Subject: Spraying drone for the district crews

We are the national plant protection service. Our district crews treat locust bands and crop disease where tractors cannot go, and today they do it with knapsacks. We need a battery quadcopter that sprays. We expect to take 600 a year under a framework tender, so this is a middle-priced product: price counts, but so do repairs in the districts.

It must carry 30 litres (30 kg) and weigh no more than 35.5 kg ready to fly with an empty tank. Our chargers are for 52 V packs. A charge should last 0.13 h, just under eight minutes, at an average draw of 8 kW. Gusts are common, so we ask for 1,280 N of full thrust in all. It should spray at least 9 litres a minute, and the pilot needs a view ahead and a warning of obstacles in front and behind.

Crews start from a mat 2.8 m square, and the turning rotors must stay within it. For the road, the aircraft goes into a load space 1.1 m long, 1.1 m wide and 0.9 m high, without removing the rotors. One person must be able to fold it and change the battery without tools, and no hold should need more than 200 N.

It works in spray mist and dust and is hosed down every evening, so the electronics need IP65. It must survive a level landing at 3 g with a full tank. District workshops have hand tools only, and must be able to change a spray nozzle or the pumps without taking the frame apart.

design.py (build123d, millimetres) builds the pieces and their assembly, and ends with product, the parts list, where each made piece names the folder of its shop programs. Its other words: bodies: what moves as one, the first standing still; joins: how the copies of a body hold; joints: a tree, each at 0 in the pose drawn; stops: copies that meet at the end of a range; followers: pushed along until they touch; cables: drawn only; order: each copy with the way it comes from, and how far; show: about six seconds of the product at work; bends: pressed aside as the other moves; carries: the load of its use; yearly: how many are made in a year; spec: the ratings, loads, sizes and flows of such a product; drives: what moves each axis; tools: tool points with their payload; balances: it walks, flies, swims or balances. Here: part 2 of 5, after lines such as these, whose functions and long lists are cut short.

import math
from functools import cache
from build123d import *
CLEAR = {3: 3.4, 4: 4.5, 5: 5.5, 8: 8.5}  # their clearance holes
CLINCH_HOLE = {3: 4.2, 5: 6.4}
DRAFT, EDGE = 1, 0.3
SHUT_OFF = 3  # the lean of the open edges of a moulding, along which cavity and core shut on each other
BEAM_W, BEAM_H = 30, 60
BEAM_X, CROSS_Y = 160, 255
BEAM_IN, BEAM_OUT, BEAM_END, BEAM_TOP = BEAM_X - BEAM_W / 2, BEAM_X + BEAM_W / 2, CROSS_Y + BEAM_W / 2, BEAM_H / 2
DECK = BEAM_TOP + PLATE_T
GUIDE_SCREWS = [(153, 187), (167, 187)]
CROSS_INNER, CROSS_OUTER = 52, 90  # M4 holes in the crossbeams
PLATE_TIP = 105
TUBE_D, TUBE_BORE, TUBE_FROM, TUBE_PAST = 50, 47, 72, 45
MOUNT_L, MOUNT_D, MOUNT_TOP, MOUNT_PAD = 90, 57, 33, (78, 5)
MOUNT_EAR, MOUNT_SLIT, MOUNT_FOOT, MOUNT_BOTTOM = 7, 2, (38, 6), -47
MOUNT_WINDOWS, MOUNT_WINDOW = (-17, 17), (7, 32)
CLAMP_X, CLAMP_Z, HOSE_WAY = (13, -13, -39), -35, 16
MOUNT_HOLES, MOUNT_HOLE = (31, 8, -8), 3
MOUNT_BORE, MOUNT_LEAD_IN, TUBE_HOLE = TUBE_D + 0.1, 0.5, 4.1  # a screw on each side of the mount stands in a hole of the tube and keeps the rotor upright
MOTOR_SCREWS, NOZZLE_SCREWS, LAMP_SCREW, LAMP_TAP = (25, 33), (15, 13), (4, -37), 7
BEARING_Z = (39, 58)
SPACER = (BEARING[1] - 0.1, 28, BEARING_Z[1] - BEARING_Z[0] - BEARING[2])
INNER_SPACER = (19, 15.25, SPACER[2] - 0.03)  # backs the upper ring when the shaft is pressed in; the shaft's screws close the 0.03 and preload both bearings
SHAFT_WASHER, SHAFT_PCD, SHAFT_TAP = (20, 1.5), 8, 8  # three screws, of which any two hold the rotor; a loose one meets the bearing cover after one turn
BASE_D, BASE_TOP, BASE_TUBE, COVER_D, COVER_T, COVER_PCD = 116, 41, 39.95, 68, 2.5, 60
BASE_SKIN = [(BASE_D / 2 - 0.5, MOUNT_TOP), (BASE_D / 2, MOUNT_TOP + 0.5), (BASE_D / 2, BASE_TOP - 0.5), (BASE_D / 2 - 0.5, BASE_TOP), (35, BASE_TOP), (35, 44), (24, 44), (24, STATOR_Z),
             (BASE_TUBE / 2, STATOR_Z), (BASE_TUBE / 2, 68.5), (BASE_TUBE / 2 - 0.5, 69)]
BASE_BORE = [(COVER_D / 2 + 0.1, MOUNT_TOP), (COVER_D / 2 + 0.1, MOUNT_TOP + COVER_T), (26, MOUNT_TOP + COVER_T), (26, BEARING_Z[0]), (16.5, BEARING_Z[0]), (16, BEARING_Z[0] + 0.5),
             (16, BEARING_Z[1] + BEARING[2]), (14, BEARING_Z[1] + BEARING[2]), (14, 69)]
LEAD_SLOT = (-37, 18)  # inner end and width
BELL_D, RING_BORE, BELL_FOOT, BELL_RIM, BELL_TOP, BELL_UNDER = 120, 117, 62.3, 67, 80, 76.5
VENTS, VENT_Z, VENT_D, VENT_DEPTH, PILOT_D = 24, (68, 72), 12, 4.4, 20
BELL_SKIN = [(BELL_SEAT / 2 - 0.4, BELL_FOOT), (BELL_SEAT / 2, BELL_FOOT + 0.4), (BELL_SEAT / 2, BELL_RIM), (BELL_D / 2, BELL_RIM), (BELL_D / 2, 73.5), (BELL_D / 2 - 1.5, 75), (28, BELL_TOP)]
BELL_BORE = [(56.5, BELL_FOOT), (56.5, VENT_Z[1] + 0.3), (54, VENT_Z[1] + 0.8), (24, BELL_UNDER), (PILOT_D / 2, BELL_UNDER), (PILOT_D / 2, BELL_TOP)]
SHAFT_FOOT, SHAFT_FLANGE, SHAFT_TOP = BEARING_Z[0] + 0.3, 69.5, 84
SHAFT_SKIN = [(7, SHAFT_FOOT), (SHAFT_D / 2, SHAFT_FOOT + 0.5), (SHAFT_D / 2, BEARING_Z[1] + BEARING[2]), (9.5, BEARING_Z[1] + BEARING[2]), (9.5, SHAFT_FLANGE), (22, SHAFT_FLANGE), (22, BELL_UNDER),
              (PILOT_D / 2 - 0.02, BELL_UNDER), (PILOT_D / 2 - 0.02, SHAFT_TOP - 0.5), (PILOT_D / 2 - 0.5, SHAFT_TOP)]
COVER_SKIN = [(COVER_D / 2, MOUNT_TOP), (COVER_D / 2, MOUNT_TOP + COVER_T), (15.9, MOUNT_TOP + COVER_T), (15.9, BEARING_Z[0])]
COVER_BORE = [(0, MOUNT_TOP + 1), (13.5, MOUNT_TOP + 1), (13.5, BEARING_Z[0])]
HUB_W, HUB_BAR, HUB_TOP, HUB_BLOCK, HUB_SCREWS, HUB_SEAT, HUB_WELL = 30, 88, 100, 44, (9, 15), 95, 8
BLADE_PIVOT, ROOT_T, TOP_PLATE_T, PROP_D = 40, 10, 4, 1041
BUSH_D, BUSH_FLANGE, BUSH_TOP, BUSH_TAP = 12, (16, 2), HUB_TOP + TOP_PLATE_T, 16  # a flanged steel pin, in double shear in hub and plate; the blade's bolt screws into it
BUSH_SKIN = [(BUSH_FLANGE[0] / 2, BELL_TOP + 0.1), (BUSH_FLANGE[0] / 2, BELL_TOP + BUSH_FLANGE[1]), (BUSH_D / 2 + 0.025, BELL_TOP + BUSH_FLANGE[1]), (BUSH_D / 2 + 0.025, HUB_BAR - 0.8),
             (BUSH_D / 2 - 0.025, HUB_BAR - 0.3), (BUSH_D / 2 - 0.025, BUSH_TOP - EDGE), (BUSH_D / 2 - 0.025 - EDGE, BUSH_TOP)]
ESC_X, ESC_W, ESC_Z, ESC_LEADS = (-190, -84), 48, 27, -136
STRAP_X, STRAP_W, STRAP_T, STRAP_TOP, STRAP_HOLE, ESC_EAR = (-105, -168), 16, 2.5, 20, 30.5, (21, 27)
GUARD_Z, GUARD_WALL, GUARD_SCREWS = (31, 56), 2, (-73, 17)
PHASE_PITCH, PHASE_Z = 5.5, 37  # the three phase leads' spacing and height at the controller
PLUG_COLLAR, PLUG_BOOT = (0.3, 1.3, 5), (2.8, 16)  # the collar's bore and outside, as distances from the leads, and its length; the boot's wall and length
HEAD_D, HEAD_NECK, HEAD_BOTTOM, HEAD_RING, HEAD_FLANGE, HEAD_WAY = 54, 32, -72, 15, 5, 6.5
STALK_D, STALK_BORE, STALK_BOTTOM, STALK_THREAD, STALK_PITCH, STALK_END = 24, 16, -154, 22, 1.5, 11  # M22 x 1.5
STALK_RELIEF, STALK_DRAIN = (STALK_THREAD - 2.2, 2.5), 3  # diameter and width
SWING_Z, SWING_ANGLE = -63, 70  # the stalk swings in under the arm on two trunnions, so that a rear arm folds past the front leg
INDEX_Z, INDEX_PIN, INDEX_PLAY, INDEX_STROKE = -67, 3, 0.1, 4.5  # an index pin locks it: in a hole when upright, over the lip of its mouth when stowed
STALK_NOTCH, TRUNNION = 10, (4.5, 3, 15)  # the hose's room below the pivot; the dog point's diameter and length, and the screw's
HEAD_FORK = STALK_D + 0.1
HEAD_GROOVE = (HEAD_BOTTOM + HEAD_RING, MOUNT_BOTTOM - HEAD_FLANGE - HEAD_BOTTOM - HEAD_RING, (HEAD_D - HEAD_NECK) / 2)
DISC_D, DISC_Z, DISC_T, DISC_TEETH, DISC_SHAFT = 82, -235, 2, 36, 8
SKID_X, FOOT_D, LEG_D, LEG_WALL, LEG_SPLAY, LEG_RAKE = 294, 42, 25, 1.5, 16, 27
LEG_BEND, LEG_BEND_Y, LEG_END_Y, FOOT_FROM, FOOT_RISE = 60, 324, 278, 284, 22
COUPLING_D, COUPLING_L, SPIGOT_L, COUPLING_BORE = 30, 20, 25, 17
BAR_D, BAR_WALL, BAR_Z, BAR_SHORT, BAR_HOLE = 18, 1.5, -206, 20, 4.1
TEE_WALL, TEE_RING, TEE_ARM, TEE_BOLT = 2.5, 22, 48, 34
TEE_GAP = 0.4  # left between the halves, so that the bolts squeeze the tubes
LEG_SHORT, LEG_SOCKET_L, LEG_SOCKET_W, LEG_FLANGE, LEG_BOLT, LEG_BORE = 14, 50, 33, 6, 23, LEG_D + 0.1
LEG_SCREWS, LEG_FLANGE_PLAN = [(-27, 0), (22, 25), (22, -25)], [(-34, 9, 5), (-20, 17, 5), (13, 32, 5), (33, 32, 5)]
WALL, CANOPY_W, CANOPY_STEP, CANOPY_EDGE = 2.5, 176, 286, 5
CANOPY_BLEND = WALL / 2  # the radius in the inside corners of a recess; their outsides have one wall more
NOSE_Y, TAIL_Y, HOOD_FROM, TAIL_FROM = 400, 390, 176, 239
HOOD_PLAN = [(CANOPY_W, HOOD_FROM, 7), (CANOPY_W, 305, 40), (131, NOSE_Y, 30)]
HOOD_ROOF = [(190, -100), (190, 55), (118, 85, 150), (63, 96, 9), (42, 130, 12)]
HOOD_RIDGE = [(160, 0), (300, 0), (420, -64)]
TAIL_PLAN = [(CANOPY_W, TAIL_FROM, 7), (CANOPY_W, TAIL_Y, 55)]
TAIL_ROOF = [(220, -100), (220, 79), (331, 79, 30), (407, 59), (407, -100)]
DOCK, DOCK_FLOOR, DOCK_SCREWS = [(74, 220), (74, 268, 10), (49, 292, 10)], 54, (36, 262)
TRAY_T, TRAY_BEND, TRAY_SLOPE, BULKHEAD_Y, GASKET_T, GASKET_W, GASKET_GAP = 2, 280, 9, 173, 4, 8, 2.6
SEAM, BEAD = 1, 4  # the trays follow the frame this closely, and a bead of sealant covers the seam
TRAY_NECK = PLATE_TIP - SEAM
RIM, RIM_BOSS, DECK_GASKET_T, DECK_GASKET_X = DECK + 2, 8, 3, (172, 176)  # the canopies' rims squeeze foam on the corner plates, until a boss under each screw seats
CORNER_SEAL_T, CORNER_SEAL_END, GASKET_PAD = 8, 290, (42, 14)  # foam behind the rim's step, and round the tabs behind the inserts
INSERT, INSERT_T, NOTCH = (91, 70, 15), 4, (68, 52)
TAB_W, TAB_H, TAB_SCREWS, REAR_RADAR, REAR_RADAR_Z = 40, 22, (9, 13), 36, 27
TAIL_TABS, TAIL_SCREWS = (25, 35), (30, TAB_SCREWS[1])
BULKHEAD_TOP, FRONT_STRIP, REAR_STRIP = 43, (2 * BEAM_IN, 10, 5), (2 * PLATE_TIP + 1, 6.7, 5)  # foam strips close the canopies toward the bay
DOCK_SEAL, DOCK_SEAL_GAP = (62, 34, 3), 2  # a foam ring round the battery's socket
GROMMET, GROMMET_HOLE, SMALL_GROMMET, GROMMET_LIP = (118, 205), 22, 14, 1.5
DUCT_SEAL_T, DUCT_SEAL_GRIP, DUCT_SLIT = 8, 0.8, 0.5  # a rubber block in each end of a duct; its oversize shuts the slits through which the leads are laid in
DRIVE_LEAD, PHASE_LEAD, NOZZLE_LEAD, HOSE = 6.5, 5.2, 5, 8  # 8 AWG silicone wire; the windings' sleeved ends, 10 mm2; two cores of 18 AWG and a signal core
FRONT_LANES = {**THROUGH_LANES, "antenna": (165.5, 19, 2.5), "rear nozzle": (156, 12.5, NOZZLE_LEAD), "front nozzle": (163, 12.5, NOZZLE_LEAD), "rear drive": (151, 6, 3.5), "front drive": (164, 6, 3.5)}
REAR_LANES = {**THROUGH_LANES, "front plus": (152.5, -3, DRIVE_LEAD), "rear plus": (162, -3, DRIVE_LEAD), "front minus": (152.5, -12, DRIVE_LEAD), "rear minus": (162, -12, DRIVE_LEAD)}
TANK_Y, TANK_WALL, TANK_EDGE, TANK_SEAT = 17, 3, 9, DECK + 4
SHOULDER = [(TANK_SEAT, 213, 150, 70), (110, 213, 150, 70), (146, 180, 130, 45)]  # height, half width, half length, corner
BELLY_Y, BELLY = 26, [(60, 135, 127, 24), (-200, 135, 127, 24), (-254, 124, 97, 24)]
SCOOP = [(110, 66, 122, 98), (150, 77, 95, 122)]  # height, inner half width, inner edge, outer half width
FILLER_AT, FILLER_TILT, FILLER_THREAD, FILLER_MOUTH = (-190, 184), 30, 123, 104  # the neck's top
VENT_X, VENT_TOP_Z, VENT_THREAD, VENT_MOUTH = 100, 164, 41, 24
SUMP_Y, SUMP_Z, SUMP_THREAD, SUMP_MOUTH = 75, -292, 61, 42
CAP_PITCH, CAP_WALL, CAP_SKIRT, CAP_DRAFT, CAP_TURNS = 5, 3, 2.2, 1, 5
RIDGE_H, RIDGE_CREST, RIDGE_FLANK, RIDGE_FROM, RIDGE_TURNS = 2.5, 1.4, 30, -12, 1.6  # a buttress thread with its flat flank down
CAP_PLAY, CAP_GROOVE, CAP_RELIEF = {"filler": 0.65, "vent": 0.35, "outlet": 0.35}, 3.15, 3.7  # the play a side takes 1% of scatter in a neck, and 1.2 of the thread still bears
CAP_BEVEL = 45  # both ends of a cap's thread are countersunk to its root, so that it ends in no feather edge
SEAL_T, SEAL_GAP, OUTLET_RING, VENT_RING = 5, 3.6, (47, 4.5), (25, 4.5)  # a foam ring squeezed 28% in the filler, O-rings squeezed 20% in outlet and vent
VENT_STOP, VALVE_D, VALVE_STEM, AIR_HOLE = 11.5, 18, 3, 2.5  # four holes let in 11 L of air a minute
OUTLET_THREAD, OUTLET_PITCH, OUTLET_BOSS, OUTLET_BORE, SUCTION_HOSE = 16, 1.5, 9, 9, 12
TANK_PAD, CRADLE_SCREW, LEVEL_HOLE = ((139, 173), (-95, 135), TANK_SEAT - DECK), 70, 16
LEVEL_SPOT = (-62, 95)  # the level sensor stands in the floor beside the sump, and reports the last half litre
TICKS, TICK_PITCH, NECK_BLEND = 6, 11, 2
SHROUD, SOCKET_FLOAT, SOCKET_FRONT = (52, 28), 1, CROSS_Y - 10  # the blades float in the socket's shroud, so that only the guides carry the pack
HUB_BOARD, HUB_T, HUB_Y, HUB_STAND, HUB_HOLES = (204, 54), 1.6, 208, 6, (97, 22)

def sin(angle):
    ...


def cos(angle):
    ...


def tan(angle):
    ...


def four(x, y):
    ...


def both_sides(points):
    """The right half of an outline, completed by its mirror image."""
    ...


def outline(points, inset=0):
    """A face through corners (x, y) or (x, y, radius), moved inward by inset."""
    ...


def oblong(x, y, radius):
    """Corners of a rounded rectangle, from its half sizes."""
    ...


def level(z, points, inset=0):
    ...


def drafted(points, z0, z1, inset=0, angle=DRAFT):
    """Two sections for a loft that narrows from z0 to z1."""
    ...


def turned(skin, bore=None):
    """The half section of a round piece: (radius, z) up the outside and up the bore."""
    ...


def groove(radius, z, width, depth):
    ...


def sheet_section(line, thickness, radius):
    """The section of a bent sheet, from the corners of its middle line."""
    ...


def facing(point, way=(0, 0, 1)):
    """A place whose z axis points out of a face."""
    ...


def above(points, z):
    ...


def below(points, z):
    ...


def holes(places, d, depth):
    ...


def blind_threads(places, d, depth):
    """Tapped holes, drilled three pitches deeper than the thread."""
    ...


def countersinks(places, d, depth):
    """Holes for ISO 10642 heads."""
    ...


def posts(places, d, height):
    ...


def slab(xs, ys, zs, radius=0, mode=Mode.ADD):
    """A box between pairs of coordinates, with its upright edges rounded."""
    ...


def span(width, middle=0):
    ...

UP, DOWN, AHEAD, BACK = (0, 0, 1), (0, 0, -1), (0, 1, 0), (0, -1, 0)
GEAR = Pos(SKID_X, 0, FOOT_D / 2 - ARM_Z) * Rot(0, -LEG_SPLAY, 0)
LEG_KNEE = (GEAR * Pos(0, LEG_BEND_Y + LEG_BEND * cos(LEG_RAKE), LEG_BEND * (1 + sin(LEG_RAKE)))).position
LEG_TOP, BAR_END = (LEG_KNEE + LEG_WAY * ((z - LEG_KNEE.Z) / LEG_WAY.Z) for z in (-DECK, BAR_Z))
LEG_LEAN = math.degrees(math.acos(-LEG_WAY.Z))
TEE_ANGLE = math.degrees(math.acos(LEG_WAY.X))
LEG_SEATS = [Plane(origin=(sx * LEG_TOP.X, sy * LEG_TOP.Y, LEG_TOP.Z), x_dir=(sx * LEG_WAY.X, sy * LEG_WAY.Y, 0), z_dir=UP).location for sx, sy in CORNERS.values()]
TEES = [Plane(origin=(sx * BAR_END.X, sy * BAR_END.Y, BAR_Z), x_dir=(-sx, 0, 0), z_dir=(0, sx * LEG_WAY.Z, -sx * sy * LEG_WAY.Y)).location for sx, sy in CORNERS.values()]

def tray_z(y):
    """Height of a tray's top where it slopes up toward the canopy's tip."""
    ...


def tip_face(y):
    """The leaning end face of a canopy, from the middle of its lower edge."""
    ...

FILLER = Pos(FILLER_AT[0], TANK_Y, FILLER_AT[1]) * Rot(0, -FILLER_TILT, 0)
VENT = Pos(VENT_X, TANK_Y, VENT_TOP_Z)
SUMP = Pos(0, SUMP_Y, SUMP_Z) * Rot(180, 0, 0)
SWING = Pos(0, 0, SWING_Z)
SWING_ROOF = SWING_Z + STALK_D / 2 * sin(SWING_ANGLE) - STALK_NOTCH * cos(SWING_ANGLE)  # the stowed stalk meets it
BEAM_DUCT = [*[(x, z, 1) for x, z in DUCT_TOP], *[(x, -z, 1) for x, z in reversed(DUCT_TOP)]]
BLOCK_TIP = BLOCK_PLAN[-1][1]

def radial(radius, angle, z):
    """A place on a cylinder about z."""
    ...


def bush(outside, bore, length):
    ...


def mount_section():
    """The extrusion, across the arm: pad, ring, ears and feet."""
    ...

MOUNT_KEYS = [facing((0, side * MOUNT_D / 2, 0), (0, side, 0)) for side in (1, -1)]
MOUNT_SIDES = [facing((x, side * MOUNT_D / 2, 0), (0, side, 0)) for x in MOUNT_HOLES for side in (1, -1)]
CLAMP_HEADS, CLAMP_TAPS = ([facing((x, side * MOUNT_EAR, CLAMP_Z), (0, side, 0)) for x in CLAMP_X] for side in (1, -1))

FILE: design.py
@cache
def make_motor_mount():
    """A slit clamp for the 50 mm tube, with the motor on top and the nozzle under its ears."""
    with BuildPart() as mount:
        extrude(Plane.YZ * mount_section(), MOUNT_L / 2, both=True)
        lead_in = [(MOUNT_BORE / 2 + MOUNT_LEAD_IN, -MOUNT_L / 2), (MOUNT_BORE / 2, MOUNT_LEAD_IN - MOUNT_L / 2)]
        revolve(Rot(0, 90, 0) * turned([*lead_in, (MOUNT_BORE / 2, MOUNT_L / 2)]), Axis.X, mode=Mode.SUBTRACT)
        holes(MOUNT_KEYS, 4, 5)
        holes(MOUNT_SIDES, MOUNT_HOLE, 5)
        slab(span(MOUNT_L), span(MOUNT_SLIT), (MOUNT_BOTTOM, 0), mode=Mode.SUBTRACT)
        with BuildSketch(Plane.XZ):
            with Locations(*[(x, 0) for x in MOUNT_WINDOWS]):
                SlotOverall(MOUNT_WINDOW[1], MOUNT_WINDOW[0], rotation=90)
        extrude(amount=MOUNT_D, both=True, mode=Mode.SUBTRACT)
        holes(CLAMP_HEADS, CLEAR[4], MOUNT_EAR)
        holes(CLAMP_TAPS, 4, MOUNT_EAR)
        holes(below([(0, 0)], MOUNT_BOTTOM), HOSE_WAY, -MOUNT_BOTTOM)
        holes(below(four(*NOZZLE_SCREWS), MOUNT_BOTTOM), 3, MOUNT_FOOT[1])
        holes(above(four(*MOTOR_SCREWS), MOUNT_TOP), CLEAR[4], MOUNT_PAD[1])
        blind_threads([facing((MOUNT_L / 2, *LAMP_SCREW), (1, 0, 0))], 3, LAMP_TAP)
    return mount.part


COVER_SCREWS = [(COVER_PCD / 2 * cos(a), COVER_PCD / 2 * sin(a)) for a in (0, 120, 240)]
SHAFT_SCREWS = [(SHAFT_PCD / 2 * cos(a), SHAFT_PCD / 2 * sin(a)) for a in (0, 120, 240)]


@cache
def make_motor_base():
    with BuildPart() as base:
        revolve(turned(BASE_SKIN, BASE_BORE), Axis.Z)
        slab((-BASE_D, LEAD_SLOT[0]), span(LEAD_SLOT[1]), (MOUNT_TOP, BASE_TOP), 4.5, Mode.SUBTRACT)
        holes(above(four(*MOTOR_SCREWS), BASE_TOP), 4, BASE_TOP - MOUNT_TOP)
        holes(below(COVER_SCREWS, MOUNT_TOP), 3, 12)
    return base.part


@cache
def make_bearing_cover():
    """Its rim holds the lower bearing's outer ring."""
    with BuildPart() as cover:
        revolve(turned(COVER_SKIN, [(0, MOUNT_TOP), *COVER_BORE]), Axis.Z)
        countersinks(below(COVER_SCREWS, MOUNT_TOP), 3, COVER_T)
    return cover.part


@cache
def make_bearing_spacer():
    return bush(*SPACER)


@cache
def make_inner_spacer():
    return bush(*INNER_SPACER)


@cache
def make_rotor_shaft():
    with BuildPart() as shaft:
        revolve(turned(SHAFT_SKIN), Axis.Z)
        blind_threads(below(SHAFT_SCREWS, SHAFT_FOOT), 3, SHAFT_TAP)
        holes(above(four(*HUB_SCREWS), BELL_UNDER), 4, BELL_UNDER - SHAFT_FLANGE)
    return shaft.part


@cache
def make_shaft_washer():
    """Draws the lower bearing's inner ring toward the shaft."""
    with BuildPart() as washer:
        posts(below([(0, 0)], BEARING_Z[0]), *SHAFT_WASHER)
        holes(below(SHAFT_SCREWS, BEARING_Z[0] - SHAFT_WASHER[1]), CLEAR[3], SHAFT_WASHER[1])
    return washer.part


BELL_HOLES = both_sides([(26, 0)])  # for the pins of the puller


@cache
def make_rotor_bell():
    """The slots in its rim pump air through the windings."""
    with BuildPart() as bell:
        revolve(turned(BELL_SKIN, BELL_BORE), Axis.Z)
        with BuildSketch(Plane.XY.offset(VENT_Z[0])):
            with PolarLocations((BELL_D + VENT_D) / 2 - VENT_DEPTH, VENTS):
                Circle(VENT_D / 2)
        extrude(amount=VENT_Z[1] - VENT_Z[0], mode=Mode.SUBTRACT)
        holes(above(BELL_HOLES, BELL_TOP), 3, 8)
        holes(above(four(*HUB_SCREWS), BELL_TOP), CLEAR[4], BELL_TOP - BELL_UNDER)
    return bell.part


BLADE_BOLTS = [(0, BLADE_PIVOT), (0, -BLADE_PIVOT)]


@cache
def make_propeller_hub():
    with BuildPart() as hub:
        with BuildSketch(Plane.XY.offset(BELL_TOP)):
            SlotCenterToCenter(2 * BLADE_PIVOT, HUB_W, rotation=90)
        extrude(amount=HUB_BAR - BELL_TOP)
        slab(span(HUB_W), span(HUB_BLOCK), (HUB_BAR, HUB_TOP), 4)
        holes(below([(0, 0)], BELL_TOP), PILOT_D, HUB_TOP - BELL_TOP)
        holes(above(four(*HUB_SCREWS), HUB_TOP), CLEAR[4], HUB_TOP - BELL_TOP)
        holes(above(four(*HUB_SCREWS), HUB_TOP), HUB_WELL, HUB_TOP - HUB_SEAT)
        holes(above(BLADE_BOLTS, HUB_BAR), BUSH_D, HUB_BAR - BELL_TOP)
        holes(below(BLADE_BOLTS, BELL_TOP), BUSH_FLANGE[0] + 1, BUSH_FLANGE[1])
    return hub.part


@cache
def make_hub_plate():
    with BuildPart() as plate:
        with BuildSketch():
            SlotCenterToCenter(2 * BLADE_PIVOT, HUB_W - 2, rotation=90)
            SlotOverall(HUB_BLOCK, 7, rotation=90, mode=Mode.SUBTRACT)
            with Locations(*BLADE_BOLTS):
                Circle(BUSH_D / 2, mode=Mode.SUBTRACT)
        extrude(amount=TOP_PLATE_T)
    return plate.part


@cache
def make_blade_bush():
    with BuildPart() as pin:
        revolve(turned(BUSH_SKIN), Axis.Z)
        holes(above([(0, 0)], BUSH_TOP), 8, BUSH_TAP)
        holes(above([(0, 0)], BUSH_TOP), 6.8, BUSH_TOP - BELL_TOP)
    return pin.part


def strap_bow(radius):
    """A round bottom with two flared legs, across the tube."""
    root, top = (radius * cos(SHUT_OFF), -radius * sin(SHUT_OFF)), (radius / cos(SHUT_OFF) + STRAP_TOP * tan(SHUT_OFF), STRAP_TOP)
    legs = both_sides([root, top])
    return Plane.YZ * Face(Wire([*Wire.make_polygon(legs, close=False).edges(), Edge.make_three_point_arc(legs[-1], (0, -radius), root)]))


@cache
def make_controller_strap():
    """Passes under the tube; two screws draw it up against the controller's saddle."""
    inside, outside = TUBE_D / 2, TUBE_D / 2 + STRAP_T
    with BuildPart() as strap:
        extrude(strap_bow(outside), STRAP_W, both=True)
        extrude(strap_bow(inside), STRAP_W, both=True, mode=Mode.SUBTRACT)
        loft(drafted(four(STRAP_W / 2, TUBE_D), STRAP_TOP, -outside - 1), ruled=True, mode=Mode.INTERSECT)
        with Locations(*above([(0, STRAP_HOLE), (0, -STRAP_HOLE)], STRAP_TOP)):
            Cone(4, 4.3, 14, align=(Align.CENTER, Align.CENTER, Align.MAX))
            Cone(1.35, 1.55, 14, align=(Align.CENTER, Align.CENTER, Align.MAX), mode=Mode.SUBTRACT)
    return strap.part


GUARD_PLAN = both_sides([(ESC_W / 2, ESC_X[1] + 0.5), (32, -72, 10), (40.25, -50)])
GUARD_WELLS = [(GUARD_SCREWS[0], GUARD_SCREWS[1]), (GUARD_SCREWS[0], -GUARD_SCREWS[1])]


@cache
def guard_room():
    """The room under the lead guard."""
    plan = [(y, x, *r) for x, y, *r in both_sides([(ESC_W / 2 - 8, ESC_X[1] - 11), (32, -72, 10), (47, -32)])]
    with BuildPart() as room:
        loft(drafted(plan, GUARD_Z[0], GUARD_Z[1] - GUARD_WALL, GUARD_WALL, SHUT_OFF), ruled=True)
    return room.part


def phase_slot(wall):
    """The outline round the three phase leads at the controller's face, wider by a wall."""
    half = PHASE_LEAD / 2 + wall
    return Plane.YZ.offset(ESC_X[1]) * Pos(0, PHASE_Z) * outline(oblong(PHASE_PITCH + half, half, half))


@cache
def make_plug_boot():
    """Stretched over the controller's collar. It is packed with silicone grease, which fills the gaps between the leads."""
    wall, length = PLUG_BOOT
    with BuildPart() as boot:
        extrude(phase_slot(wall), length)
        extrude(phase_slot(PLUG_COLLAR[1] - 0.2), PLUG_COLLAR[2], mode=Mode.SUBTRACT)
        extrude(phase_slot(0), length, mode=Mode.SUBTRACT)
    return boot.part


def guard_posts():
    with BuildPart() as wells:
        with Locations(*above(GUARD_WELLS, GUARD_Z[0])):
            Cone(5, 5.4, GUARD_Z[1] - GUARD_Z[0], align=(Align.CENTER, Align.CENTER, Align.MIN))
    return wells.part


@cache
def make_lead_guard():
    """Roofs the phase leads between motor and controller."""
    with BuildPart() as guard:
        loft(drafted([(y, x, *r) for x, y, *r in GUARD_PLAN], *GUARD_Z, angle=SHUT_OFF), ruled=True)
        with Locations((0, 0, GUARD_Z[0])):
            Cone(BELL_D / 2 + 2, BELL_D / 2 + 2.5, GUARD_Z[1] - GUARD_Z[0], align=(Align.CENTER, Align.CENTER, Align.MIN), mode=Mode.SUBTRACT)
        add(guard_room(), mode=Mode.SUBTRACT)
        add(guard_posts())
        with Locations(*above(GUARD_WELLS, GUARD_Z[1])):
            Cone(3.2, 3.6, GUARD_Z[1] - GUARD_Z[0] - GUARD_WALL, align=(Align.CENTER, Align.CENTER, Align.MAX), mode=Mode.SUBTRACT)
        holes(below(GUARD_WELLS, GUARD_Z[0]), CLEAR[3], GUARD_WALL)
    return guard.part


# ---------------------------------------------------------------- nozzle
HEAD_BORE = [(HEAD_FORK / 2 + 0.5, HEAD_BOTTOM), (HEAD_FORK / 2, HEAD_BOTTOM + 0.5), (HEAD_FORK / 2, MOUNT_BOTTOM)]
HEAD_TRUNNIONS, HEAD_TAP = [radial(HEAD_D / 2, angle, SWING_Z) for angle in (90, 270)], radial(HEAD_D / 2, 0, INDEX_Z)

@cache
def make_nozzle_head():
    """A fork, open toward the frame. Its outer wall stops the stalk upright, and its roof stops it stowed."""
    with BuildPart() as head:
        revolve(turned([(HEAD_D / 2, HEAD_BOTTOM), (HEAD_D / 2, MOUNT_BOTTOM)], HEAD_BORE), Axis.Z)
        revolve(groove(HEAD_D / 2, *HEAD_GROOVE), Axis.Z, mode=Mode.SUBTRACT)
        slab((-HEAD_D, 0), span(HEAD_FORK + 0.1), (HEAD_BOTTOM, SWING_ROOF), mode=Mode.SUBTRACT)
        holes(above(four(*NOZZLE_SCREWS), MOUNT_BOTTOM), CLEAR[3], HEAD_FLANGE)
        holes(below(four(*NOZZLE_SCREWS), HEAD_BOTTOM), HEAD_WAY, HEAD_RING)  # the driver's way to the screws
        holes([*HEAD_TRUNNIONS, HEAD_TAP], 6, HEAD_D / 2)
    return head.part


STALK_TIP = [(STALK_THREAD / 2 - 1, STALK_BOTTOM - STALK_END), (STALK_THREAD / 2, STALK_BOTTOM - STALK_END + 1), (STALK_THREAD / 2, STALK_BOTTOM), (STALK_D / 2, STALK_BOTTOM)]
# The mouth is coned so that its lower side lies level when the stalk is stowed: the lip then bears square under the index pin, and cannot push it back
SEAT_DROP = SWING_Z - INDEX_Z + (INDEX_PIN + INDEX_PLAY) / 2
SEAT_ANGLE = math.degrees(math.acos(-SEAT_DROP / (STALK_D / 2))) - SWING_ANGLE
STALK_LIP, STALK_TOP = STALK_D / 2 * sin(SEAT_ANGLE), SWING_Z + STALK_D / 2 * cos(SEAT_ANGLE)
STALK_MOUTH = [(STALK_BORE / 2, STALK_TOP - (STALK_LIP - STALK_BORE / 2) * tan(SWING_ANGLE)), (STALK_LIP, STALK_TOP)]
STALK_EYES, INDEX_HOLE = [radial(STALK_D / 2, angle, SWING_Z) for angle in (90, 270)], radial(STALK_D / 2, 0, INDEX_Z)
DRAIN_AT = radial(STALK_D / 2, 180, STALK_BOTTOM + STALK_DRAIN)
STALK_NOTCH_FACE = Plane.YZ * outline(both_sides([(STALK_BORE / 2 - 0.5, SWING_Z - STALK_NOTCH, 4.5), (STALK_BORE / 2 - 0.5, SWING_Z + STALK_D, 4.5)]))


@cache
def make_nozzle_stalk():
    """A tube with a ball end, notched on the side to which hose and lead bend."""
    with BuildPart() as stalk:
        revolve(turned([*STALK_TIP, (STALK_D / 2, SWING_Z)]), Axis.Z)
        with Locations(SWING):
            Sphere(STALK_D / 2, arc_size1=0, align=(Align.CENTER, Align.CENTER, Align.MIN))
        holes(below([(0, 0)], STALK_TIP[0][1]), STALK_BORE, -STALK_TIP[0][1])
        revolve(turned([*STALK_MOUTH, (STALK_LIP, SWING_Z + STALK_D)]), Axis.Z, mode=Mode.SUBTRACT)
        revolve(groove(STALK_D / 2, STALK_BOTTOM - STALK_RELIEF[1], STALK_RELIEF[1], (STALK_D - STALK_RELIEF[0]) / 2), Axis.Z, mode=Mode.SUBTRACT)
        extrude(STALK_NOTCH_FACE, STALK_D, dir=(-1, 0, 0), mode=Mode.SUBTRACT)
        holes(STALK_EYES, TRUNNION[0] + 0.03, STALK_D / 2)
        holes([INDEX_HOLE], INDEX_PIN + INDEX_PLAY, STALK_D / 2)
        holes([DRAIN_AT], STALK_DRAIN, STALK_D / 2)
    return stalk.part


@cache
def make_spray_disc():
    """The liquid spreads over its top and is torn into droplets by the teeth. z = 0 is its underside."""
    with BuildPart() as disc:
        revolve(turned([(DISC_D / 2, 0), (DISC_D / 2, DISC_T), (6.6, DISC_T), (6.5, 9)]), Axis.Z)
        revolve(turned([(27.8, -4), (28.4, 0)], [(26.6, -4), (26.4, 0)]), Axis.Z)
        with PolarLocations(DISC_D / 2 - 2, DISC_TEETH):
            Cone(1.5, 1.2, DISC_T + 6, align=(Align.CENTER, Align.CENTER, Align.MIN))
        extrude(Pos(0, 0, DISC_T + 1) * d_section(DISC_SHAFT + 0.05), 6, mode=Mode.SUBTRACT)
        holes(below([(0, 0)], 0), CLEAR[4], DISC_T + 1)
    return disc.part


def d_section(d):
    """A shaft end with its flat."""
    with BuildSketch() as section:
        Circle(d / 2)
        with Locations((d - 1, 0)):
            Rectangle(d, d, mode=Mode.SUBTRACT)
    return section.face()


# ---------------------------------------------------------------- landing gear
LEG_STRAIGHT = (LEG_TOP - LEG_KNEE).length - LEG_SHORT


def leg_path(start, straight):
    """In the plane of one side's gear, from the skid round the elbow and up."""
    knee = Vector(0, LEG_BEND_Y + LEG_BEND * cos(LEG_RAKE), LEG_BEND * (1 + sin(LEG_RAKE)))
    elbow = Vector(0, LEG_BEND_Y, 0)
    return Wire([Edge.make_line((0, start, 0), elbow), Edge.make_tangent_arc(elbow, AHEAD, knee), Edge.make_line(knee, knee + Vector(0, -sin(LEG_RAKE), cos(LEG_RAKE)) * straight)])


def leg_holes(hand):
    """(place, diameter) of the two bolt holes; hand -1 is the mirror image."""
    socket = LEG_SEATS[0] * facing((LEG_BOLT * sin(LEG_LEAN), LEG_D / 2, -LEG_BOLT * cos(LEG_LEAN)), AHEAD)
    found = []
    for place, d in ((socket, 5.1), (TEES[0] * Pos(0, 0, LEG_D / 2), BAR_HOLE)):
        plane = Plane(GEAR.inverse() * place)
        found.append((facing((hand * plane.origin.X, plane.origin.Y, plane.origin.Z), (hand * plane.z_dir.X, plane.z_dir.Y, plane.z_dir.Z)), d))
    return found


def bent_tube(outside, inside, start, straight):
    with BuildPart() as tube:
        with BuildSketch(Plane.XZ.offset(-start)):
            Circle(outside / 2)
            Circle(inside / 2, mode=Mode.SUBTRACT)
        sweep(path=leg_path(start, straight))
    return tube.part


@cache
def make_leg(hand=1):
    with BuildPart() as leg:
        add(bent_tube(LEG_D, LEG_D - 2 * LEG_WALL, LEG_END_Y, LEG_STRAIGHT))
        for place, d in leg_holes(hand):
            holes([place * Pos(0, 0, 1)], d, LEG_D + 2)
    return leg.part


@cache
def make_mirrored_leg():
    return make_leg(-1)


@cache
def make_skid():
    with BuildPart() as skid:
        with BuildSketch(Plane.XZ):
            Circle(LEG_D / 2)
            Circle(LEG_D / 2 - LEG_WALL, mode=Mode.SUBTRACT)
        extrude(amount=LEG_END_Y - COUPLING_L, both=True)
    return skid.part


SPIGOT_R = LEG_D / 2 - LEG_WALL - 0.1
COUPLING_TIP = [(COUPLING_D / 2, COUPLING_L / 2 - 1), (COUPLING_D / 2 - 1, COUPLING_L / 2), (SPIGOT_R, COUPLING_L / 2), (SPIGOT_R, COUPLING_L / 2 + SPIGOT_L - 1), (SPIGOT_R - 0.6, COUPLING_L / 2 + SPIGOT_L)]


@cache
def make_skid_coupling():
    with BuildPart() as coupling:
        revolve(turned([*[(r, -z) for r, z in reversed(COUPLING_TIP)], *COUPLING_TIP]), Axis.Z)
        holes(above([(0, 0)], COUPLING_L / 2 + SPIGOT_L), COUPLING_BORE, COUPLING_L + 2 * SPIGOT_L)
    return coupling.part


BAR_HOLES = [facing((sx * (BAR_END.X - TEE_BOLT), 0, BAR_D / 2)) for sx in (1, -1)]


@cache
def make_crossbar():
    with BuildPart() as bar:
        with BuildSketch(Plane.YZ):
            Circle(BAR_D / 2)
            Circle(BAR_D / 2 - BAR_WALL, mode=Mode.SUBTRACT)
        extrude(amount=BAR_END.X - BAR_SHORT, both=True)
        holes(BAR_HOLES, BAR_HOLE, BAR_D)
    return bar.part


TEE_LEG = facing((0, 0, 0), (-cos(TEE_ANGLE), sin(TEE_ANGLE), 0))
TEE_SEATS = [(0, LEG_D / 2 + TEE_WALL + 1.5), (TEE_BOLT, BAR_D / 2 + TEE_WALL + 0.5)]  # each bolt's x, and the height of its seats


@cache
def tee_room():
    """Where leg and crossbar lie."""
    with BuildPart() as room:
        posts([TEE_LEG * Pos(0, 0, -2 * TEE_RING)], LEG_D, 4 * TEE_RING)
        revolve(Rot(0, 90, 0) * turned([(4.5, 16.5), (5, BAR_SHORT - 0.5), (BAR_D / 2, BAR_SHORT), (BAR_D / 2, 2 * TEE_ARM)], [(0, 16), (0, 2 * TEE_ARM)]), Axis.X)
    return room.part


@cache
def make_tee_half(side=1):
    """Two halves close round leg and crossbar. x runs along the crossbar, and the ends are coned for draft."""
    ring, arm, end = LEG_D / 2 + TEE_WALL, BAR_D / 2 + TEE_WALL, TEE_RING / 2
    with BuildPart() as tee:
        revolve(TEE_LEG * turned([(ring, -end), (ring, end)], [(0, -end - 1.5), (0, end + 1.5)]), Axis(TEE_LEG))
        revolve(Rot(0, 90, 0) * turned([(7, 0), (7, 15), (arm, BAR_SHORT - 2), (arm, TEE_ARM)], [(0, 0), (0, TEE_ARM + 0.3)]), Axis.X)
        for x, height in TEE_SEATS:
            with Locations(facing((x, 0, 0), (0, 0, side))):
                Cone(5, 4.5, height, align=(Align.CENTER, Align.CENTER, Align.MIN))
            holes(above([(x, 0)], height), BAR_HOLE + 0.1, 2 * height)
        add(tee_room(), mode=Mode.SUBTRACT)
        split(bisect_by=Plane.XY.offset(side * TEE_GAP / 2), keep=Keep.TOP if side > 0 else Keep.BOTTOM)
    return tee.part


@cache
def make_mirrored_tee_half():
    return make_tee_half(-1)


LEG_MOUTH = facing((LEG_SOCKET_L * sin(LEG_LEAN), 0, -LEG_SOCKET_L * cos(LEG_LEAN)), (sin(LEG_LEAN), 0, -cos(LEG_LEAN)))
LEG_BOLT_AT = (LEG_BOLT * sin(LEG_LEAN), -LEG_BOLT * cos(LEG_LEAN))


def leg_socket_side():
    half, mouth = LEG_SOCKET_W / 2, LEG_MOUTH.position
    root = {side: (side * half / cos(LEG_LEAN) + LEG_FLANGE * tan(LEG_LEAN), -LEG_FLANGE, 4.5) for side in (1, -1)}
    tip = {side: (mouth.X + side * half * cos(LEG_LEAN), mouth.Z + side * half * sin(LEG_LEAN), 2) for side in (1, -1)}
    back, front = LEG_FLANGE_PLAN[1][0], LEG_FLANGE_PLAN[-1][0]
    return outline([(back, 0), (back, -LEG_FLANGE), root[-1], tip[-1], tip[1], root[1], (front, -LEG_FLANGE), (front, 0)])


@cache
def make_leg_socket():
    """x points the way that the leg leans; z = 0 is the face under the frame."""
    half = LEG_SOCKET_W / 2
    with BuildPart() as socket:
        extrude(Plane.XZ * leg_socket_side(), half, both=True)
        extrude(outline([*LEG_FLANGE_PLAN, *[(x, -y, r) for x, y, r in reversed(LEG_FLANGE_PLAN)]]), -LEG_FLANGE)
        holes([LEG_MOUTH], LEG_BORE, LEG_SOCKET_L - LEG_SHORT)
        holes(above(LEG_SCREWS, 0), CLEAR[5], LEG_FLANGE)
        holes([facing((LEG_BOLT_AT[0], half, LEG_BOLT_AT[1]), AHEAD)], CLEAR[5], LEG_SOCKET_W)
    return socket.part


# ---------------------------------------------------------------- canopies; the rear one is drawn pointing to +y too
def canopy_walls(plan, inset):
    return drafted(both_sides(plan), -BEAM_TOP - 20, 140, inset - 20 * tan(DRAFT))


def roof_edges(body):
    """The edge all round where walls and roof meet."""
    edges = [e for f in body.faces() if abs(f.normal_at().Z) < 0.05 for e in f.edges()]
    return [e for e in edges if edges.count(e) == 1 and e.center().Z > 0]


@cache
def under_canopy():
    """What lies below the rim: it runs over the corner plates, then steps down to the tray."""
    y, z = CANOPY_STEP + 1, tray_z(CANOPY_STEP + 1) + GASKET_GAP
    rim = [(100, RIM), (y - (RIM - z) * tan(SHUT_OFF), RIM), (y, z), (480, tray_z(480) + GASKET_GAP), (480, -120), (100, -120)]
    with BuildPart() as under:
        extrude(Plane.YZ * outline(rim), 260, both=True)
    return under.part


def tip_notch(y):
    """The window behind a black insert."""
    (width, height), foot = NOTCH, -5
    return tip_face(y) * Pos(0, 0, -6) * outline(both_sides([(width / 2 + (height - foot) * tan(SHUT_OFF), foot), (width / 2, height, 8)]))


HOOD_SCREWS = both_sides(GUIDE_SCREWS[:1])


@cache
def hood_body(inset):
    with BuildPart() as body:
        loft(canopy_walls(HOOD_PLAN, inset), ruled=True)
        with BuildLine(Plane.YZ) as ridge:
            FilletPolyline(*HOOD_RIDGE, radius=40)
        sweep(Plane.XZ.offset(-HOOD_RIDGE[0][0]) * outline(both_sides(HOOD_ROOF), 1.06 * inset), ridge.line, normal=AHEAD, mode=Mode.INTERSECT)
        fillet(roof_edges(body), CANOPY_EDGE - inset)
        for x, y in HOOD_SCREWS:  # recesses for the screws, open toward the tank
            plan, floor, before = [(x - 4.5, y - 30), (x + 4.5, y - 30), (x + 4.5, y + 4.5, 4), (x - 4.5, y + 4.5, 4)], RIM + WALL - 1.4 * inset, body.part
            recess = loft(drafted(plan, floor, 100, -inset, -DRAFT), ruled=True, mode=Mode.SUBTRACT)
            fillet([e for e in new_edges(before, recess, combined=body.part) if e.center().Z > floor + 1], CANOPY_BLEND + WALL - inset)
    return body.part


@cache
def make_front_canopy():
    with BuildPart() as canopy:
        add(hood_body(0))
        add(hood_body(WALL), mode=Mode.SUBTRACT)
        add(under_canopy(), mode=Mode.SUBTRACT)
        extrude(tip_notch(NOSE_Y), 12, mode=Mode.SUBTRACT)
        posts(above(HOOD_SCREWS, DECK), RIM_BOSS, RIM - DECK)
        holes(below(HOOD_SCREWS, DECK), CLEAR[4], RIM + WALL - DECK)
    return canopy.part


def dock_recess(inset):
    """The recess for the battery's nose: it flares, and its rim is bevelled."""
    dock, floor, bevel = both_sides(DOCK), DOCK_FLOOR + WALL - inset, 76 - inset / 2
    with BuildPart() as recess:
        loft([level(floor, dock, -inset), level(bevel, dock, -inset - 4), level(bevel + 6, dock, -inset - 10)], ruled=True)
        for z, radius in ((floor, CANOPY_BLEND + inset), (bevel, CANOPY_EDGE - inset)):
            fillet([e for e in recess.edges() if e.bounding_box().size.Z < 1e-3 and abs(e.center().Z - z) < 1e-3 and e.center().Y > DOCK[0][1]], radius)
    return recess.part


@cache
def tail_body(inset):
    recess = dock_recess(inset)
    with BuildPart() as body:
        loft(canopy_walls(TAIL_PLAN, inset), ruled=True)
        extrude(Plane.YZ * outline(TAIL_ROOF, inset), 200, both=True, mode=Mode.INTERSECT)
        fillet(roof_edges(body), CANOPY_EDGE - inset)
        before = body.part
        add(recess, mode=Mode.SUBTRACT)
        fillet(new_edges(before, recess, combined=body.part), CANOPY_BLEND + WALL - inset)
    return body.part


@cache
def make_rear_canopy():
    with BuildPart() as canopy:
        add(tail_body(0))
        add(tail_body(WALL), mode=Mode.SUBTRACT)
        add(under_canopy(), mode=Mode.SUBTRACT)
        extrude(tip_notch(TAIL_Y), 12, mode=Mode.SUBTRACT)
        slab(span(SHROUD[0] + 1), span(SHROUD[1] + 1, DOCK_SCREWS[1]), (DOCK_FLOOR, DOCK_FLOOR + WALL), 3.5, Mode.SUBTRACT)
        holes(below(both_sides([DOCK_SCREWS]), DOCK_FLOOR), CLEAR[3], WALL)
    return canopy.part


INSERT_PLAN = both_sides([(INSERT[0] / 2, 0, 2), (INSERT[0] / 2, INSERT[1], INSERT[2])])


def canopy_insert():
    with BuildPart() as insert:
        loft([*drafted(INSERT_PLAN, 0, INSERT_T - 1.2, angle=2), level(INSERT_T, INSERT_PLAN, 1.5)], ruled=True)
    return insert.part


@cache
def make_nose_insert():
    with BuildPart() as insert:
        add(canopy_insert())
        countersinks(above(both_sides([TAB_SCREWS]), INSERT_T), 3, INSERT_T)  # flush screws hold the canopy's tip
    return insert.part


@cache
def make_tail_insert():
    with BuildPart() as insert:
        add(canopy_insert())
        window = [(x, y + REAR_RADAR_Z, r) for x, y, r in oblong(REAR_RADAR / 2 + 0.2, REAR_RADAR / 2 + 0.2, 6)]
        loft(drafted(window, 0, INSERT_T, angle=-DRAFT), ruled=True, mode=Mode.SUBTRACT)
        countersinks(above(both_sides([TAIL_SCREWS]), INSERT_T), 3, INSERT_T)  # flush screws hold the tail down on its gasket
    return insert.part


TRAY_MIDDLE = -BEAM_TOP - TRAY_T / 2
TAB_Y, TAIL_TAB_Y = (tip_face(y).position.Y - TRAY_T / 2 - 0.05 for y in (NOSE_Y, TAIL_Y))
FRONT_TRAY_LINE = [(BULKHEAD_Y, BULKHEAD_TOP), (BULKHEAD_Y, TRAY_MIDDLE), (TRAY_BEND, TRAY_MIDDLE), (TAB_Y, tray_z(TAB_Y) - TRAY_T / 2), (TAB_Y - TAB_H * tan(DRAFT), tray_z(TAB_Y) + TAB_H)]
REAR_TRAY_LINE = [(BEAM_END - BEAM_W, TRAY_MIDDLE), (TRAY_BEND, TRAY_MIDDLE), (TAIL_TAB_Y, tray_z(TAIL_TAB_Y) - TRAY_T / 2), (TAIL_TAB_Y - TAB_H * tan(DRAFT), tray_z(TAIL_TAB_Y) + TAB_H)]
TRAY_SCREWS = both_sides([(CROSS_OUTER, CROSS_Y), (CROSS_INNER, CROSS_Y)])
TRAY_WING = [(TRAY_NECK, BEAM_END + SEAM, 3), (BEAM_OUT - SEAM, BEAM_END + SEAM, 2), (BEAM_OUT - SEAM, CANOPY_STEP - 3), (CANOPY_W, CANOPY_STEP)]
HUB_SCREWS_AT = [(x, HUB_Y + y) for x, y in four(*HUB_HOLES)]


@cache
def make_front_tray():
    """The canopy's floor, with a bulkhead toward the tank and a tab behind the insert."""
    wing = [*TRAY_WING, HOOD_PLAN[1], (HOOD_PLAN[2][0], NOSE_Y - 1, HOOD_PLAN[2][2])]
    relief = [(TAB_W / 2 + 3, NOSE_Y - 1), (TAB_W / 2 + 3, NOSE_Y - 9, 1), (TAB_W / 2, NOSE_Y - 9, 1), (TAB_W / 2, NOSE_Y + 5)]
    plan = [(BEAM_IN - SEAM, BULKHEAD_Y - 5), (BEAM_IN - SEAM, BEAM_END - BEAM_W - SEAM, 3), (TRAY_NECK, BEAM_END - BEAM_W - SEAM, 3), *wing, *relief]
    with BuildPart() as tray:
        extrude(Plane.YZ * sheet_section(FRONT_TRAY_LINE, TRAY_T, TRAY_T), TAB_W / 2, both=True)
        floor = sheet_section([*FRONT_TRAY_LINE[:3], (NOSE_Y, tray_z(NOSE_Y) - TRAY_T / 2)], TRAY_T, TRAY_T)
        for side in (1, -1):
            extrude(Plane.YZ.offset(side * TAB_W / 2) * floor, CANOPY_W, dir=(side, 0, 0))
        extrude(outline(both_sides(plan)), 60, both=True, mode=Mode.INTERSECT)
        holes(above(TRAY_SCREWS, -BEAM_TOP), CLEAR[4], TRAY_T)
        holes(above(HUB_SCREWS_AT, -BEAM_TOP), CLINCH_HOLE[3], TRAY_T)
        holes(above(both_sides([GROMMET]), -BEAM_TOP), GROMMET_HOLE, TRAY_T)
        holes([tip_face(NOSE_Y) * at for at in above(both_sides([TAB_SCREWS]), 1)], CLINCH_HOLE[3], TRAY_T + 2)
    return tray.part


@cache
def make_rear_tray():
    """The canopy's floor, with a tab on each side of the radar."""
    inner, outer = TAIL_TABS
    reliefs = [(outer + 3, TAIL_Y - 1), (outer + 3, TAIL_Y - 9, 1), (outer, TAIL_Y - 9, 1), (outer, TAIL_Y + 5), (inner, TAIL_Y + 5), (inner, TAIL_Y - 9, 1), (inner - 3, TAIL_Y - 9, 1), (inner - 3, TAIL_Y - 1)]
    plan = [(TRAY_NECK, BEAM_END - BEAM_W + 1, 4), *TRAY_WING, (CANOPY_W, TAIL_Y - 1, TAIL_PLAN[1][2]), *reliefs]
    floor = sheet_section([*REAR_TRAY_LINE[:2], (TAIL_Y, tray_z(TAIL_Y) - TRAY_T / 2)], TRAY_T, TRAY_T)
    with BuildPart() as tray:
        extrude(Plane.YZ * floor, inner, both=True)
        for side in (1, -1):
            extrude(Plane.YZ.offset(side * inner) * sheet_section(REAR_TRAY_LINE, TRAY_T, TRAY_T), outer - inner, dir=(side, 0, 0))
            extrude(Plane.YZ.offset(side * outer) * floor, CANOPY_W, dir=(side, 0, 0))
        extrude(outline(both_sides(plan)), 60, both=True, mode=Mode.INTERSECT)
        holes(above(TRAY_SCREWS, -BEAM_TOP), CLEAR[4], TRAY_T)
        holes([tip_face(TAIL_Y) * at for at in above(both_sides([TAIL_SCREWS]), 1)], CLINCH_HOLE[3], TRAY_T + 2)
    return tray.part


def gasket(plan, tab):
    """Half of the foam strip under a canopy's rim, in the plane of the tray's slope. Its pad covers the tab's reliefs and presses on the insert."""
    flat = both_sides([(x, (y - TRAY_BEND) / cos(TRAY_SLOPE), r) for x, y, r in plan])
    tip = max(y for _, y, _ in flat)
    with BuildPart() as strip:
        with BuildSketch():
            add(outline(flat, 0.4))
            add(outline(flat, 0.4 + GASKET_W), mode=Mode.SUBTRACT)
            with Locations((0, tip + 0.4)):
                Rectangle(*GASKET_PAD, align=(Align.MIN, Align.MAX))
            with Locations((tab[0], tip - 3.5)):
                Rectangle(tab[1] - tab[0], GASKET_W, align=Align.MIN, mode=Mode.SUBTRACT)
            with Locations((0, (CORNER_SEAL_END - TRAY_BEND) / cos(TRAY_SLOPE))):
                Rectangle(200, 200, align=Align.MIN, mode=Mode.INTERSECT)
        extrude(amount=GASKET_T / 2, both=True)
    return strip.part


@cache
def make_front_gasket():
    return gasket(HOOD_PLAN, span(TAB_W))


@cache
def make_rear_gasket():
    return gasket(TAIL_PLAN, TAIL_TABS)


def deck_gasket(start, near, far, bosses=()):
    """Foam under the rim, on a corner plate: across the frame from x = start, between two y, and then along the side."""
    inner, outer = DECK_GASKET_X
    with BuildPart() as strip:
        extrude(outline([(start, near), (outer, near, 3), (outer, BLOCK_TIP), (inner, BLOCK_TIP), (inner, far, 5), (start, far)]), DECK_GASKET_T / 2, both=True)
        if bosses:
            holes(above(bosses, DECK_GASKET_T / 2), RIM_BOSS, DECK_GASKET_T)
    return strip.part


@cache
def make_front_deck_gasket():
    """It also covers the hole that only a battery guide uses."""
    return deck_gasket(BEAM_IN, BULKHEAD_Y + TRAY_T / 2, HOOD_SCREWS[0][1] + 9, HOOD_SCREWS[:1])


@cache
def make_rear_deck_gasket():
    return deck_gasket(PLATE_TIP, BEAM_END - BEAM_W, BEAM_END - BEAM_W + 4)


@cache
def make_corner_seal():
    """Sticks on a corner block and stands on the tray; the canopy's step slides down over it. Drawn with z as its y."""
    top = RIM + 2
    side = [(BEAM_END, -BEAM_TOP), (TRAY_BEND, -BEAM_TOP), (CORNER_SEAL_END, tray_z(CORNER_SEAL_END)), (CORNER_SEAL_END, top), (BLOCK_TIP, top), (BLOCK_TIP, BEAM_TOP), (BEAM_END, BEAM_TOP)]
    with BuildPart() as seal:
        extrude(outline(side), CORNER_SEAL_T / 2, both=True)
    return seal.part


def duct_seal(lanes):
    """Each row of holes is slit from the inner edge. It is pushed in as far as the tips of the beam's end screws."""
    rows = {z: max(x for x, height, _ in lanes.values() if height == z) for _, z, _ in lanes.values()}
    with BuildPart() as seal:
        with BuildSketch():
            add(outline(BEAM_DUCT, -DUCT_SEAL_GRIP))
            for x, z, d in lanes.values():
                with Locations((x - BEAM_X, z)):
                    Circle(d / 2, mode=Mode.SUBTRACT)
            for z, x in rows.items():
                with Locations((x - BEAM_X, z)):
                    Rectangle(BEAM_W, DUCT_SLIT, align=(Align.MAX, Align.CENTER), mode=Mode.SUBTRACT)
        extrude(amount=DUCT_SEAL_T / 2, both=True)
    return seal.part


@cache
def make_front_duct_seal():
    return duct_seal(FRONT_LANES)


@cache
def make_rear_duct_seal():
    return duct_seal(REAR_LANES)


@cache
def make_tray_sealant():
    """The bead where a tray meets the outer face of the frame, between the corner seals."""
    with BuildPart() as bead:
        slab(span(2 * (BEAM_OUT - CORNER_SEAL_T)), (BEAM_END, BEAM_END + BEAD), (-BEAM_TOP, BEAD - BEAM_TOP))
    return bead.part


@cache
def make_bulkhead_sealant():
    """The bead round the hub board's floor, and up both ends of the bulkhead."""
    near, far = BULKHEAD_Y - TRAY_T / 2, BEAM_END - BEAM_W
    with BuildPart() as bead:
        extrude(level(-BEAM_TOP, both_sides([(BEAM_IN, far), (BEAM_IN, near), (BEAM_IN - BEAD, near), (BEAM_IN - BEAD, far - BEAD)])), BEAD)
        for side in (1, -1):
            slab(span(BEAD, side * (BEAM_IN - BEAD / 2)), (near, near + TRAY_T + BEAD), (-BEAM_TOP, DECK))
        add(make_front_tray(), mode=Mode.SUBTRACT)
    return bead.part


@cache
def make_bulkhead_gasket():
    return flat_plate(*FRONT_STRIP, 0)


@cache
def make_beam_gasket():
    return flat_plate(*REAR_STRIP, 0)


@cache
def make_dock_seal():
    with BuildPart() as seal:
        slab(span(DOCK_SEAL[0]), span(DOCK_SEAL[1]), (0, DOCK_SEAL[2]), 5)
        slab(span(SHROUD[0]), span(SHROUD[1]), (0, DOCK_SEAL[2]), 3, Mode.SUBTRACT)
    return seal.part


# ---------------------------------------------------------------- tank
def tank_block(rows, y, inset):
    """A loft through rounded rectangles with its level edges rounded; the last row ends a bevel."""
    way = math.copysign(inset, rows[-1][0] - rows[0][0])
    with BuildPart() as block:
        loft([Pos(0, y) * level(z + way * rise, oblong(*size), inset * share) for (z, *size), rise, share in zip(rows, (1, -0.3, -1), (1, 1, 0.55))], ruled=True)
        for ring in range(3):
            z = rows[ring][0] + way * (1, -0.3, -1)[ring]
            fillet([e for e in block.edges() if e.bounding_box().size.Z < 1e-3 and abs(e.center().Z - z) < 1e-3], TANK_EDGE - inset)
    return block.part


def helix(section, radius, start, turns):
    """A section at the height start, swept up a cap thread."""
    with BuildPart() as coil:
        sweep(section, Edge.make_helix(CAP_PITCH, turns * CAP_PITCH, radius, (0, 0, start)), is_frenet=True)
    return coil.part


def ridge(thread):
    """A neck's thread, sunk into its wall."""
    sunk = thread / 2 - RIDGE_H - 0.5
    section = turned([(thread / 2, RIDGE_FROM), (thread / 2, RIDGE_FROM + RIDGE_CREST)], [(sunk, RIDGE_FROM), (sunk, RIDGE_FROM + RIDGE_CREST + (thread / 2 - sunk) * tan(RIDGE_FLANK))])
    return helix(section, thread / 2, RIDGE_FROM, RIDGE_TURNS)


def neck(thread, length, foot, depth, inset):
    """A threaded neck that flares into the tank; z = 0 is its top, whose inside corner fills with melt."""
    core = thread / 2 - RIDGE_H
    points = [(-10, -depth), (foot / 2, -depth), (foot / 2, -length - foot + thread, 8), (core, -length, 4), (core, 0, 0.6 + 1.6 * inset), (-10, 0)]
    with BuildPart() as spout:
        with BuildSketch(Plane.XZ):
            add(outline(points, inset))
            Rectangle(200, 400, align=(Align.MIN, Align.CENTER), mode=Mode.INTERSECT)
        revolve(axis=Axis.Z)
    return spout.part


NECKS = [(FILLER, (FILLER_THREAD, 24, 134, 92)), (VENT, (VENT_THREAD, 15, 46, 40)), (SUMP, (SUMP_THREAD, 17, 68, 60))]


def grip_sections(side, inset=0):
    rows = [(TANK_SEAT - 2, SHOULDER[0][1] - 26, 40), (TANK_SEAT + 22, SHOULDER[0][1] + 1, 26)]
    return [level(z, [(side * x, TANK_Y + y) for x, y in ((edge, -half), (edge + 30, -half - 30), (edge + 30, half + 30), (edge, half))], -1.4 * inset) for z, edge, half in rows]


@cache
def tank_body(inset):
    with BuildPart() as body:
        add(tank_block(SHOULDER, TANK_Y, inset))
        add(tank_block(BELLY, BELLY_Y, inset))
        rings = [e for e in body.edges() if e.bounding_box().size.Z < 1e-3 and abs(e.center().Z - TANK_SEAT - inset) < 1e-3]
        fillet([e for e in rings if abs(e.center().X) < BEAM_IN and abs(e.center().Y - BELLY_Y) < BELLY[0][2] + 1], 3 + inset)
        for side in (1, -1):
            # scoops for the hands, fore and aft; grips under the shoulder; stiffening panels in the belly
            loft([level(z - inset * (z < 140), [(x, TANK_Y + side * y, 8) for x, y in both_sides([(inner, edge), (outer, 170)])], -inset * (0.6 if z < 140 else 1.2)) for z, inner, edge, outer in SCOOP], ruled=True, mode=Mode.SUBTRACT)
            loft(grip_sections(side, inset), ruled=True, mode=Mode.SUBTRACT)
            for y in (BELLY_Y - BELLY[0][2], BELLY_Y + BELLY[0][2]):
                for z in (-162, -88):
                    panel = [(y + a, z + b, r) for a, b, r in oblong(62, 26, 10)]
                    loft([Plane.YZ.offset(side * (BELLY[0][1] - depth - inset)) * outline(panel, shrink - inset * 0.4) for depth, shrink in ((2, 3), (-1, -1.5))], ruled=True, mode=Mode.SUBTRACT)
        for place, sizes in NECKS:
            before, spout = body.part, place * neck(*sizes, inset)
            add(spout)
            fillet(new_edges(before, spout, combined=body.part), NECK_BLEND + inset)
    return body.part


LEVEL_AT = facing((*LEVEL_SPOT, BELLY[2][0]), DOWN)

TANK_MOUTHS = [(FILLER, FILLER_MOUTH), (VENT, VENT_MOUTH), (SUMP, SUMP_MOUTH), (LEVEL_AT, LEVEL_HOLE)]


@cache
def tank_skin():
    """The outside, with the caps' threads and the level scale on the left side."""
    with BuildPart() as skin:
        add(tank_body(0))
        for place, (thread, *_) in NECKS:
            add(place * ridge(thread))
        for i in range(TICKS):
            slab((-SHOULDER[0][1] - 1, -SHOULDER[0][1] + 0.6), (TANK_Y + 72, TANK_Y + 100), span(2, TANK_SEAT + 14 + i * TICK_PITCH), mode=Mode.SUBTRACT)
    return skin.part


@cache
def make_tank():
    with BuildPart() as tank:
        add(tank_skin())
        add(tank_body(TANK_WALL), mode=Mode.SUBTRACT)
        for place, d in TANK_MOUTHS:
            holes([place * Pos(0, 0, 1)], d, TANK_WALL + 2)
    return tank.part


CAP_THREAD, CAP_DEPTH = {"filler": FILLER_THREAD, "vent": VENT_THREAD, "outlet": SUMP_THREAD}, {"filler": 21, "vent": 17, "outlet": 18}
CAP_GROOVE_FROM = RIDGE_FROM - SEAL_GAP - 0.02  # the flanks that draw a cap onto its seal touch
CAP_LAND = -SEAL_GAP - 0.3  # the seal's seat ends here, and the thread's relief begins
HANDLE, HANDLE_H, HANDLE_WALL = oblong(10, 58, 6), 17, 2.6


def cap_radii(kind):
    """The crest and the root of a cap's thread, and its outside."""
    root = CAP_THREAD[kind] / 2 + CAP_PLAY[kind]
    return root - RIDGE_H, root, root + CAP_SKIRT


def cap_room(kind):
    """The hollow as moulded, which is then bored; z = 0 is the underside of the roof."""
    crest, depth = cap_radii(kind)[0], CAP_DEPTH[kind]
    return [(crest - 0.1, -depth), (crest - 0.1 - depth * tan(CAP_DRAFT), 0)]


def screw_cap(kind, ribs=0):
    """A cap as moulded, with ribs for the fingers."""
    outside, depth, (mouth, roof) = cap_radii(kind)[2], CAP_DEPTH[kind], cap_room(kind)
    revolve(turned([mouth, (outside, -depth), (outside - (depth + CAP_WALL) * tan(CAP_DRAFT), CAP_WALL, 2)], [roof, (0, 0), (0, CAP_WALL)]), Axis.Z)
    if ribs:
        with Locations((0, 0, -depth)):
            with PolarLocations(outside - 0.8, ribs):
                Cone(1.7, 1.1, depth, align=(Align.CENTER, Align.CENTER, Align.MIN))


def threaded_cap(blank, kind):
    """The shop has no unscrewing cores, so the thread is cut on the lathe"""
    (crest, root, _), depth = cap_radii(kind), CAP_DEPTH[kind]
    relief, clear = CAP_LAND - CAP_RELIEF, root + 0.2
    bevel = (clear - crest) * tan(CAP_BEVEL)
    turn = helix(turned(*[[(r, CAP_GROOVE_FROM), (r, CAP_GROOVE_FROM + CAP_GROOVE)] for r in (root, crest - 1)]), root, CAP_GROOVE_FROM, 1)
    with BuildPart() as thread:
        revolve(turned([(root + 0.5, -depth), (root + 0.5, relief)], [(clear, -depth), (crest, bevel - depth), (crest, relief - bevel), (clear, relief)]), Axis.Z)
        for k in range(-2, 2):
            add(Pos(0, 0, k * CAP_PITCH) * turn, mode=Mode.SUBTRACT)
    with BuildPart() as cap:
        add(blank)
        revolve(turned([(clear, -depth), (clear, CAP_LAND), (crest, CAP_LAND), (crest, 0), (crest - 2, 0)], [(crest - 2, -depth)]), Axis.Z, mode=Mode.SUBTRACT)
        add(thread.part)
    return cap.part


@cache
def filler_cap_blank():
    with BuildPart() as cap:
        screw_cap("filler", 48)
        for radius in (33, 52):
            revolve(turned([(radius + 1.2, CAP_WALL), (radius + 0.7, CAP_WALL + 0.8)], [(radius - 1.2, CAP_WALL), (radius - 0.7, CAP_WALL + 0.8)]), Axis.Z)
        loft(drafted(HANDLE, CAP_WALL, CAP_WALL + HANDLE_H, angle=4), ruled=True)
        fillet(cap.edges().group_by(Axis.Z)[-1], 3)
        posts(above([(0, 0)], CAP_WALL + HANDLE_H), 11, 1)
        loft(drafted(HANDLE, 0, HANDLE_H, HANDLE_WALL, angle=4), ruled=True, mode=Mode.SUBTRACT)
    return cap.part


@cache
def make_filler_cap():
    return threaded_cap(filler_cap_blank(), "filler")


@cache
def vent_cap_blank():
    with BuildPart() as cap:
        screw_cap("vent")
        revolve(turned([(VENT_STOP + 1.4, -SEAL_GAP), (VENT_STOP + 1.5, 0)], [(VENT_STOP + 0.1, -SEAL_GAP), (VENT_STOP, 0)]), Axis.Z)  # stops on the neck and sets the seal's squeeze
        holes(above([(0, 0)], CAP_WALL), 24, 1)
        holes(above([(0, 0)], CAP_WALL), VALVE_STEM, CAP_WALL)
        holes(above(four(4, 4), CAP_WALL), AIR_HOLE, CAP_WALL)
    return cap.part


@cache
def make_vent_cap():
    return threaded_cap(vent_cap_blank(), "vent")


@cache
def outlet_cap_blank():
    with BuildPart() as cap:
        screw_cap("outlet", 12)
        Cone(11, 11.2, OUTLET_BOSS, align=(Align.CENTER, Align.CENTER, Align.MAX))
        holes(above([(0, 0)], CAP_WALL), OUTLET_THREAD, CAP_WALL + OUTLET_BOSS)
    return cap.part


@cache
def make_outlet_cap():
    return threaded_cap(outlet_cap_blank(), "outlet")


def flat_ring(outside, bore, thickness):
    with BuildPart() as ring:
        with BuildSketch():
            Circle(outside / 2)
            Circle(bore / 2, mode=Mode.SUBTRACT)
        extrude(amount=thickness)
    return ring.part
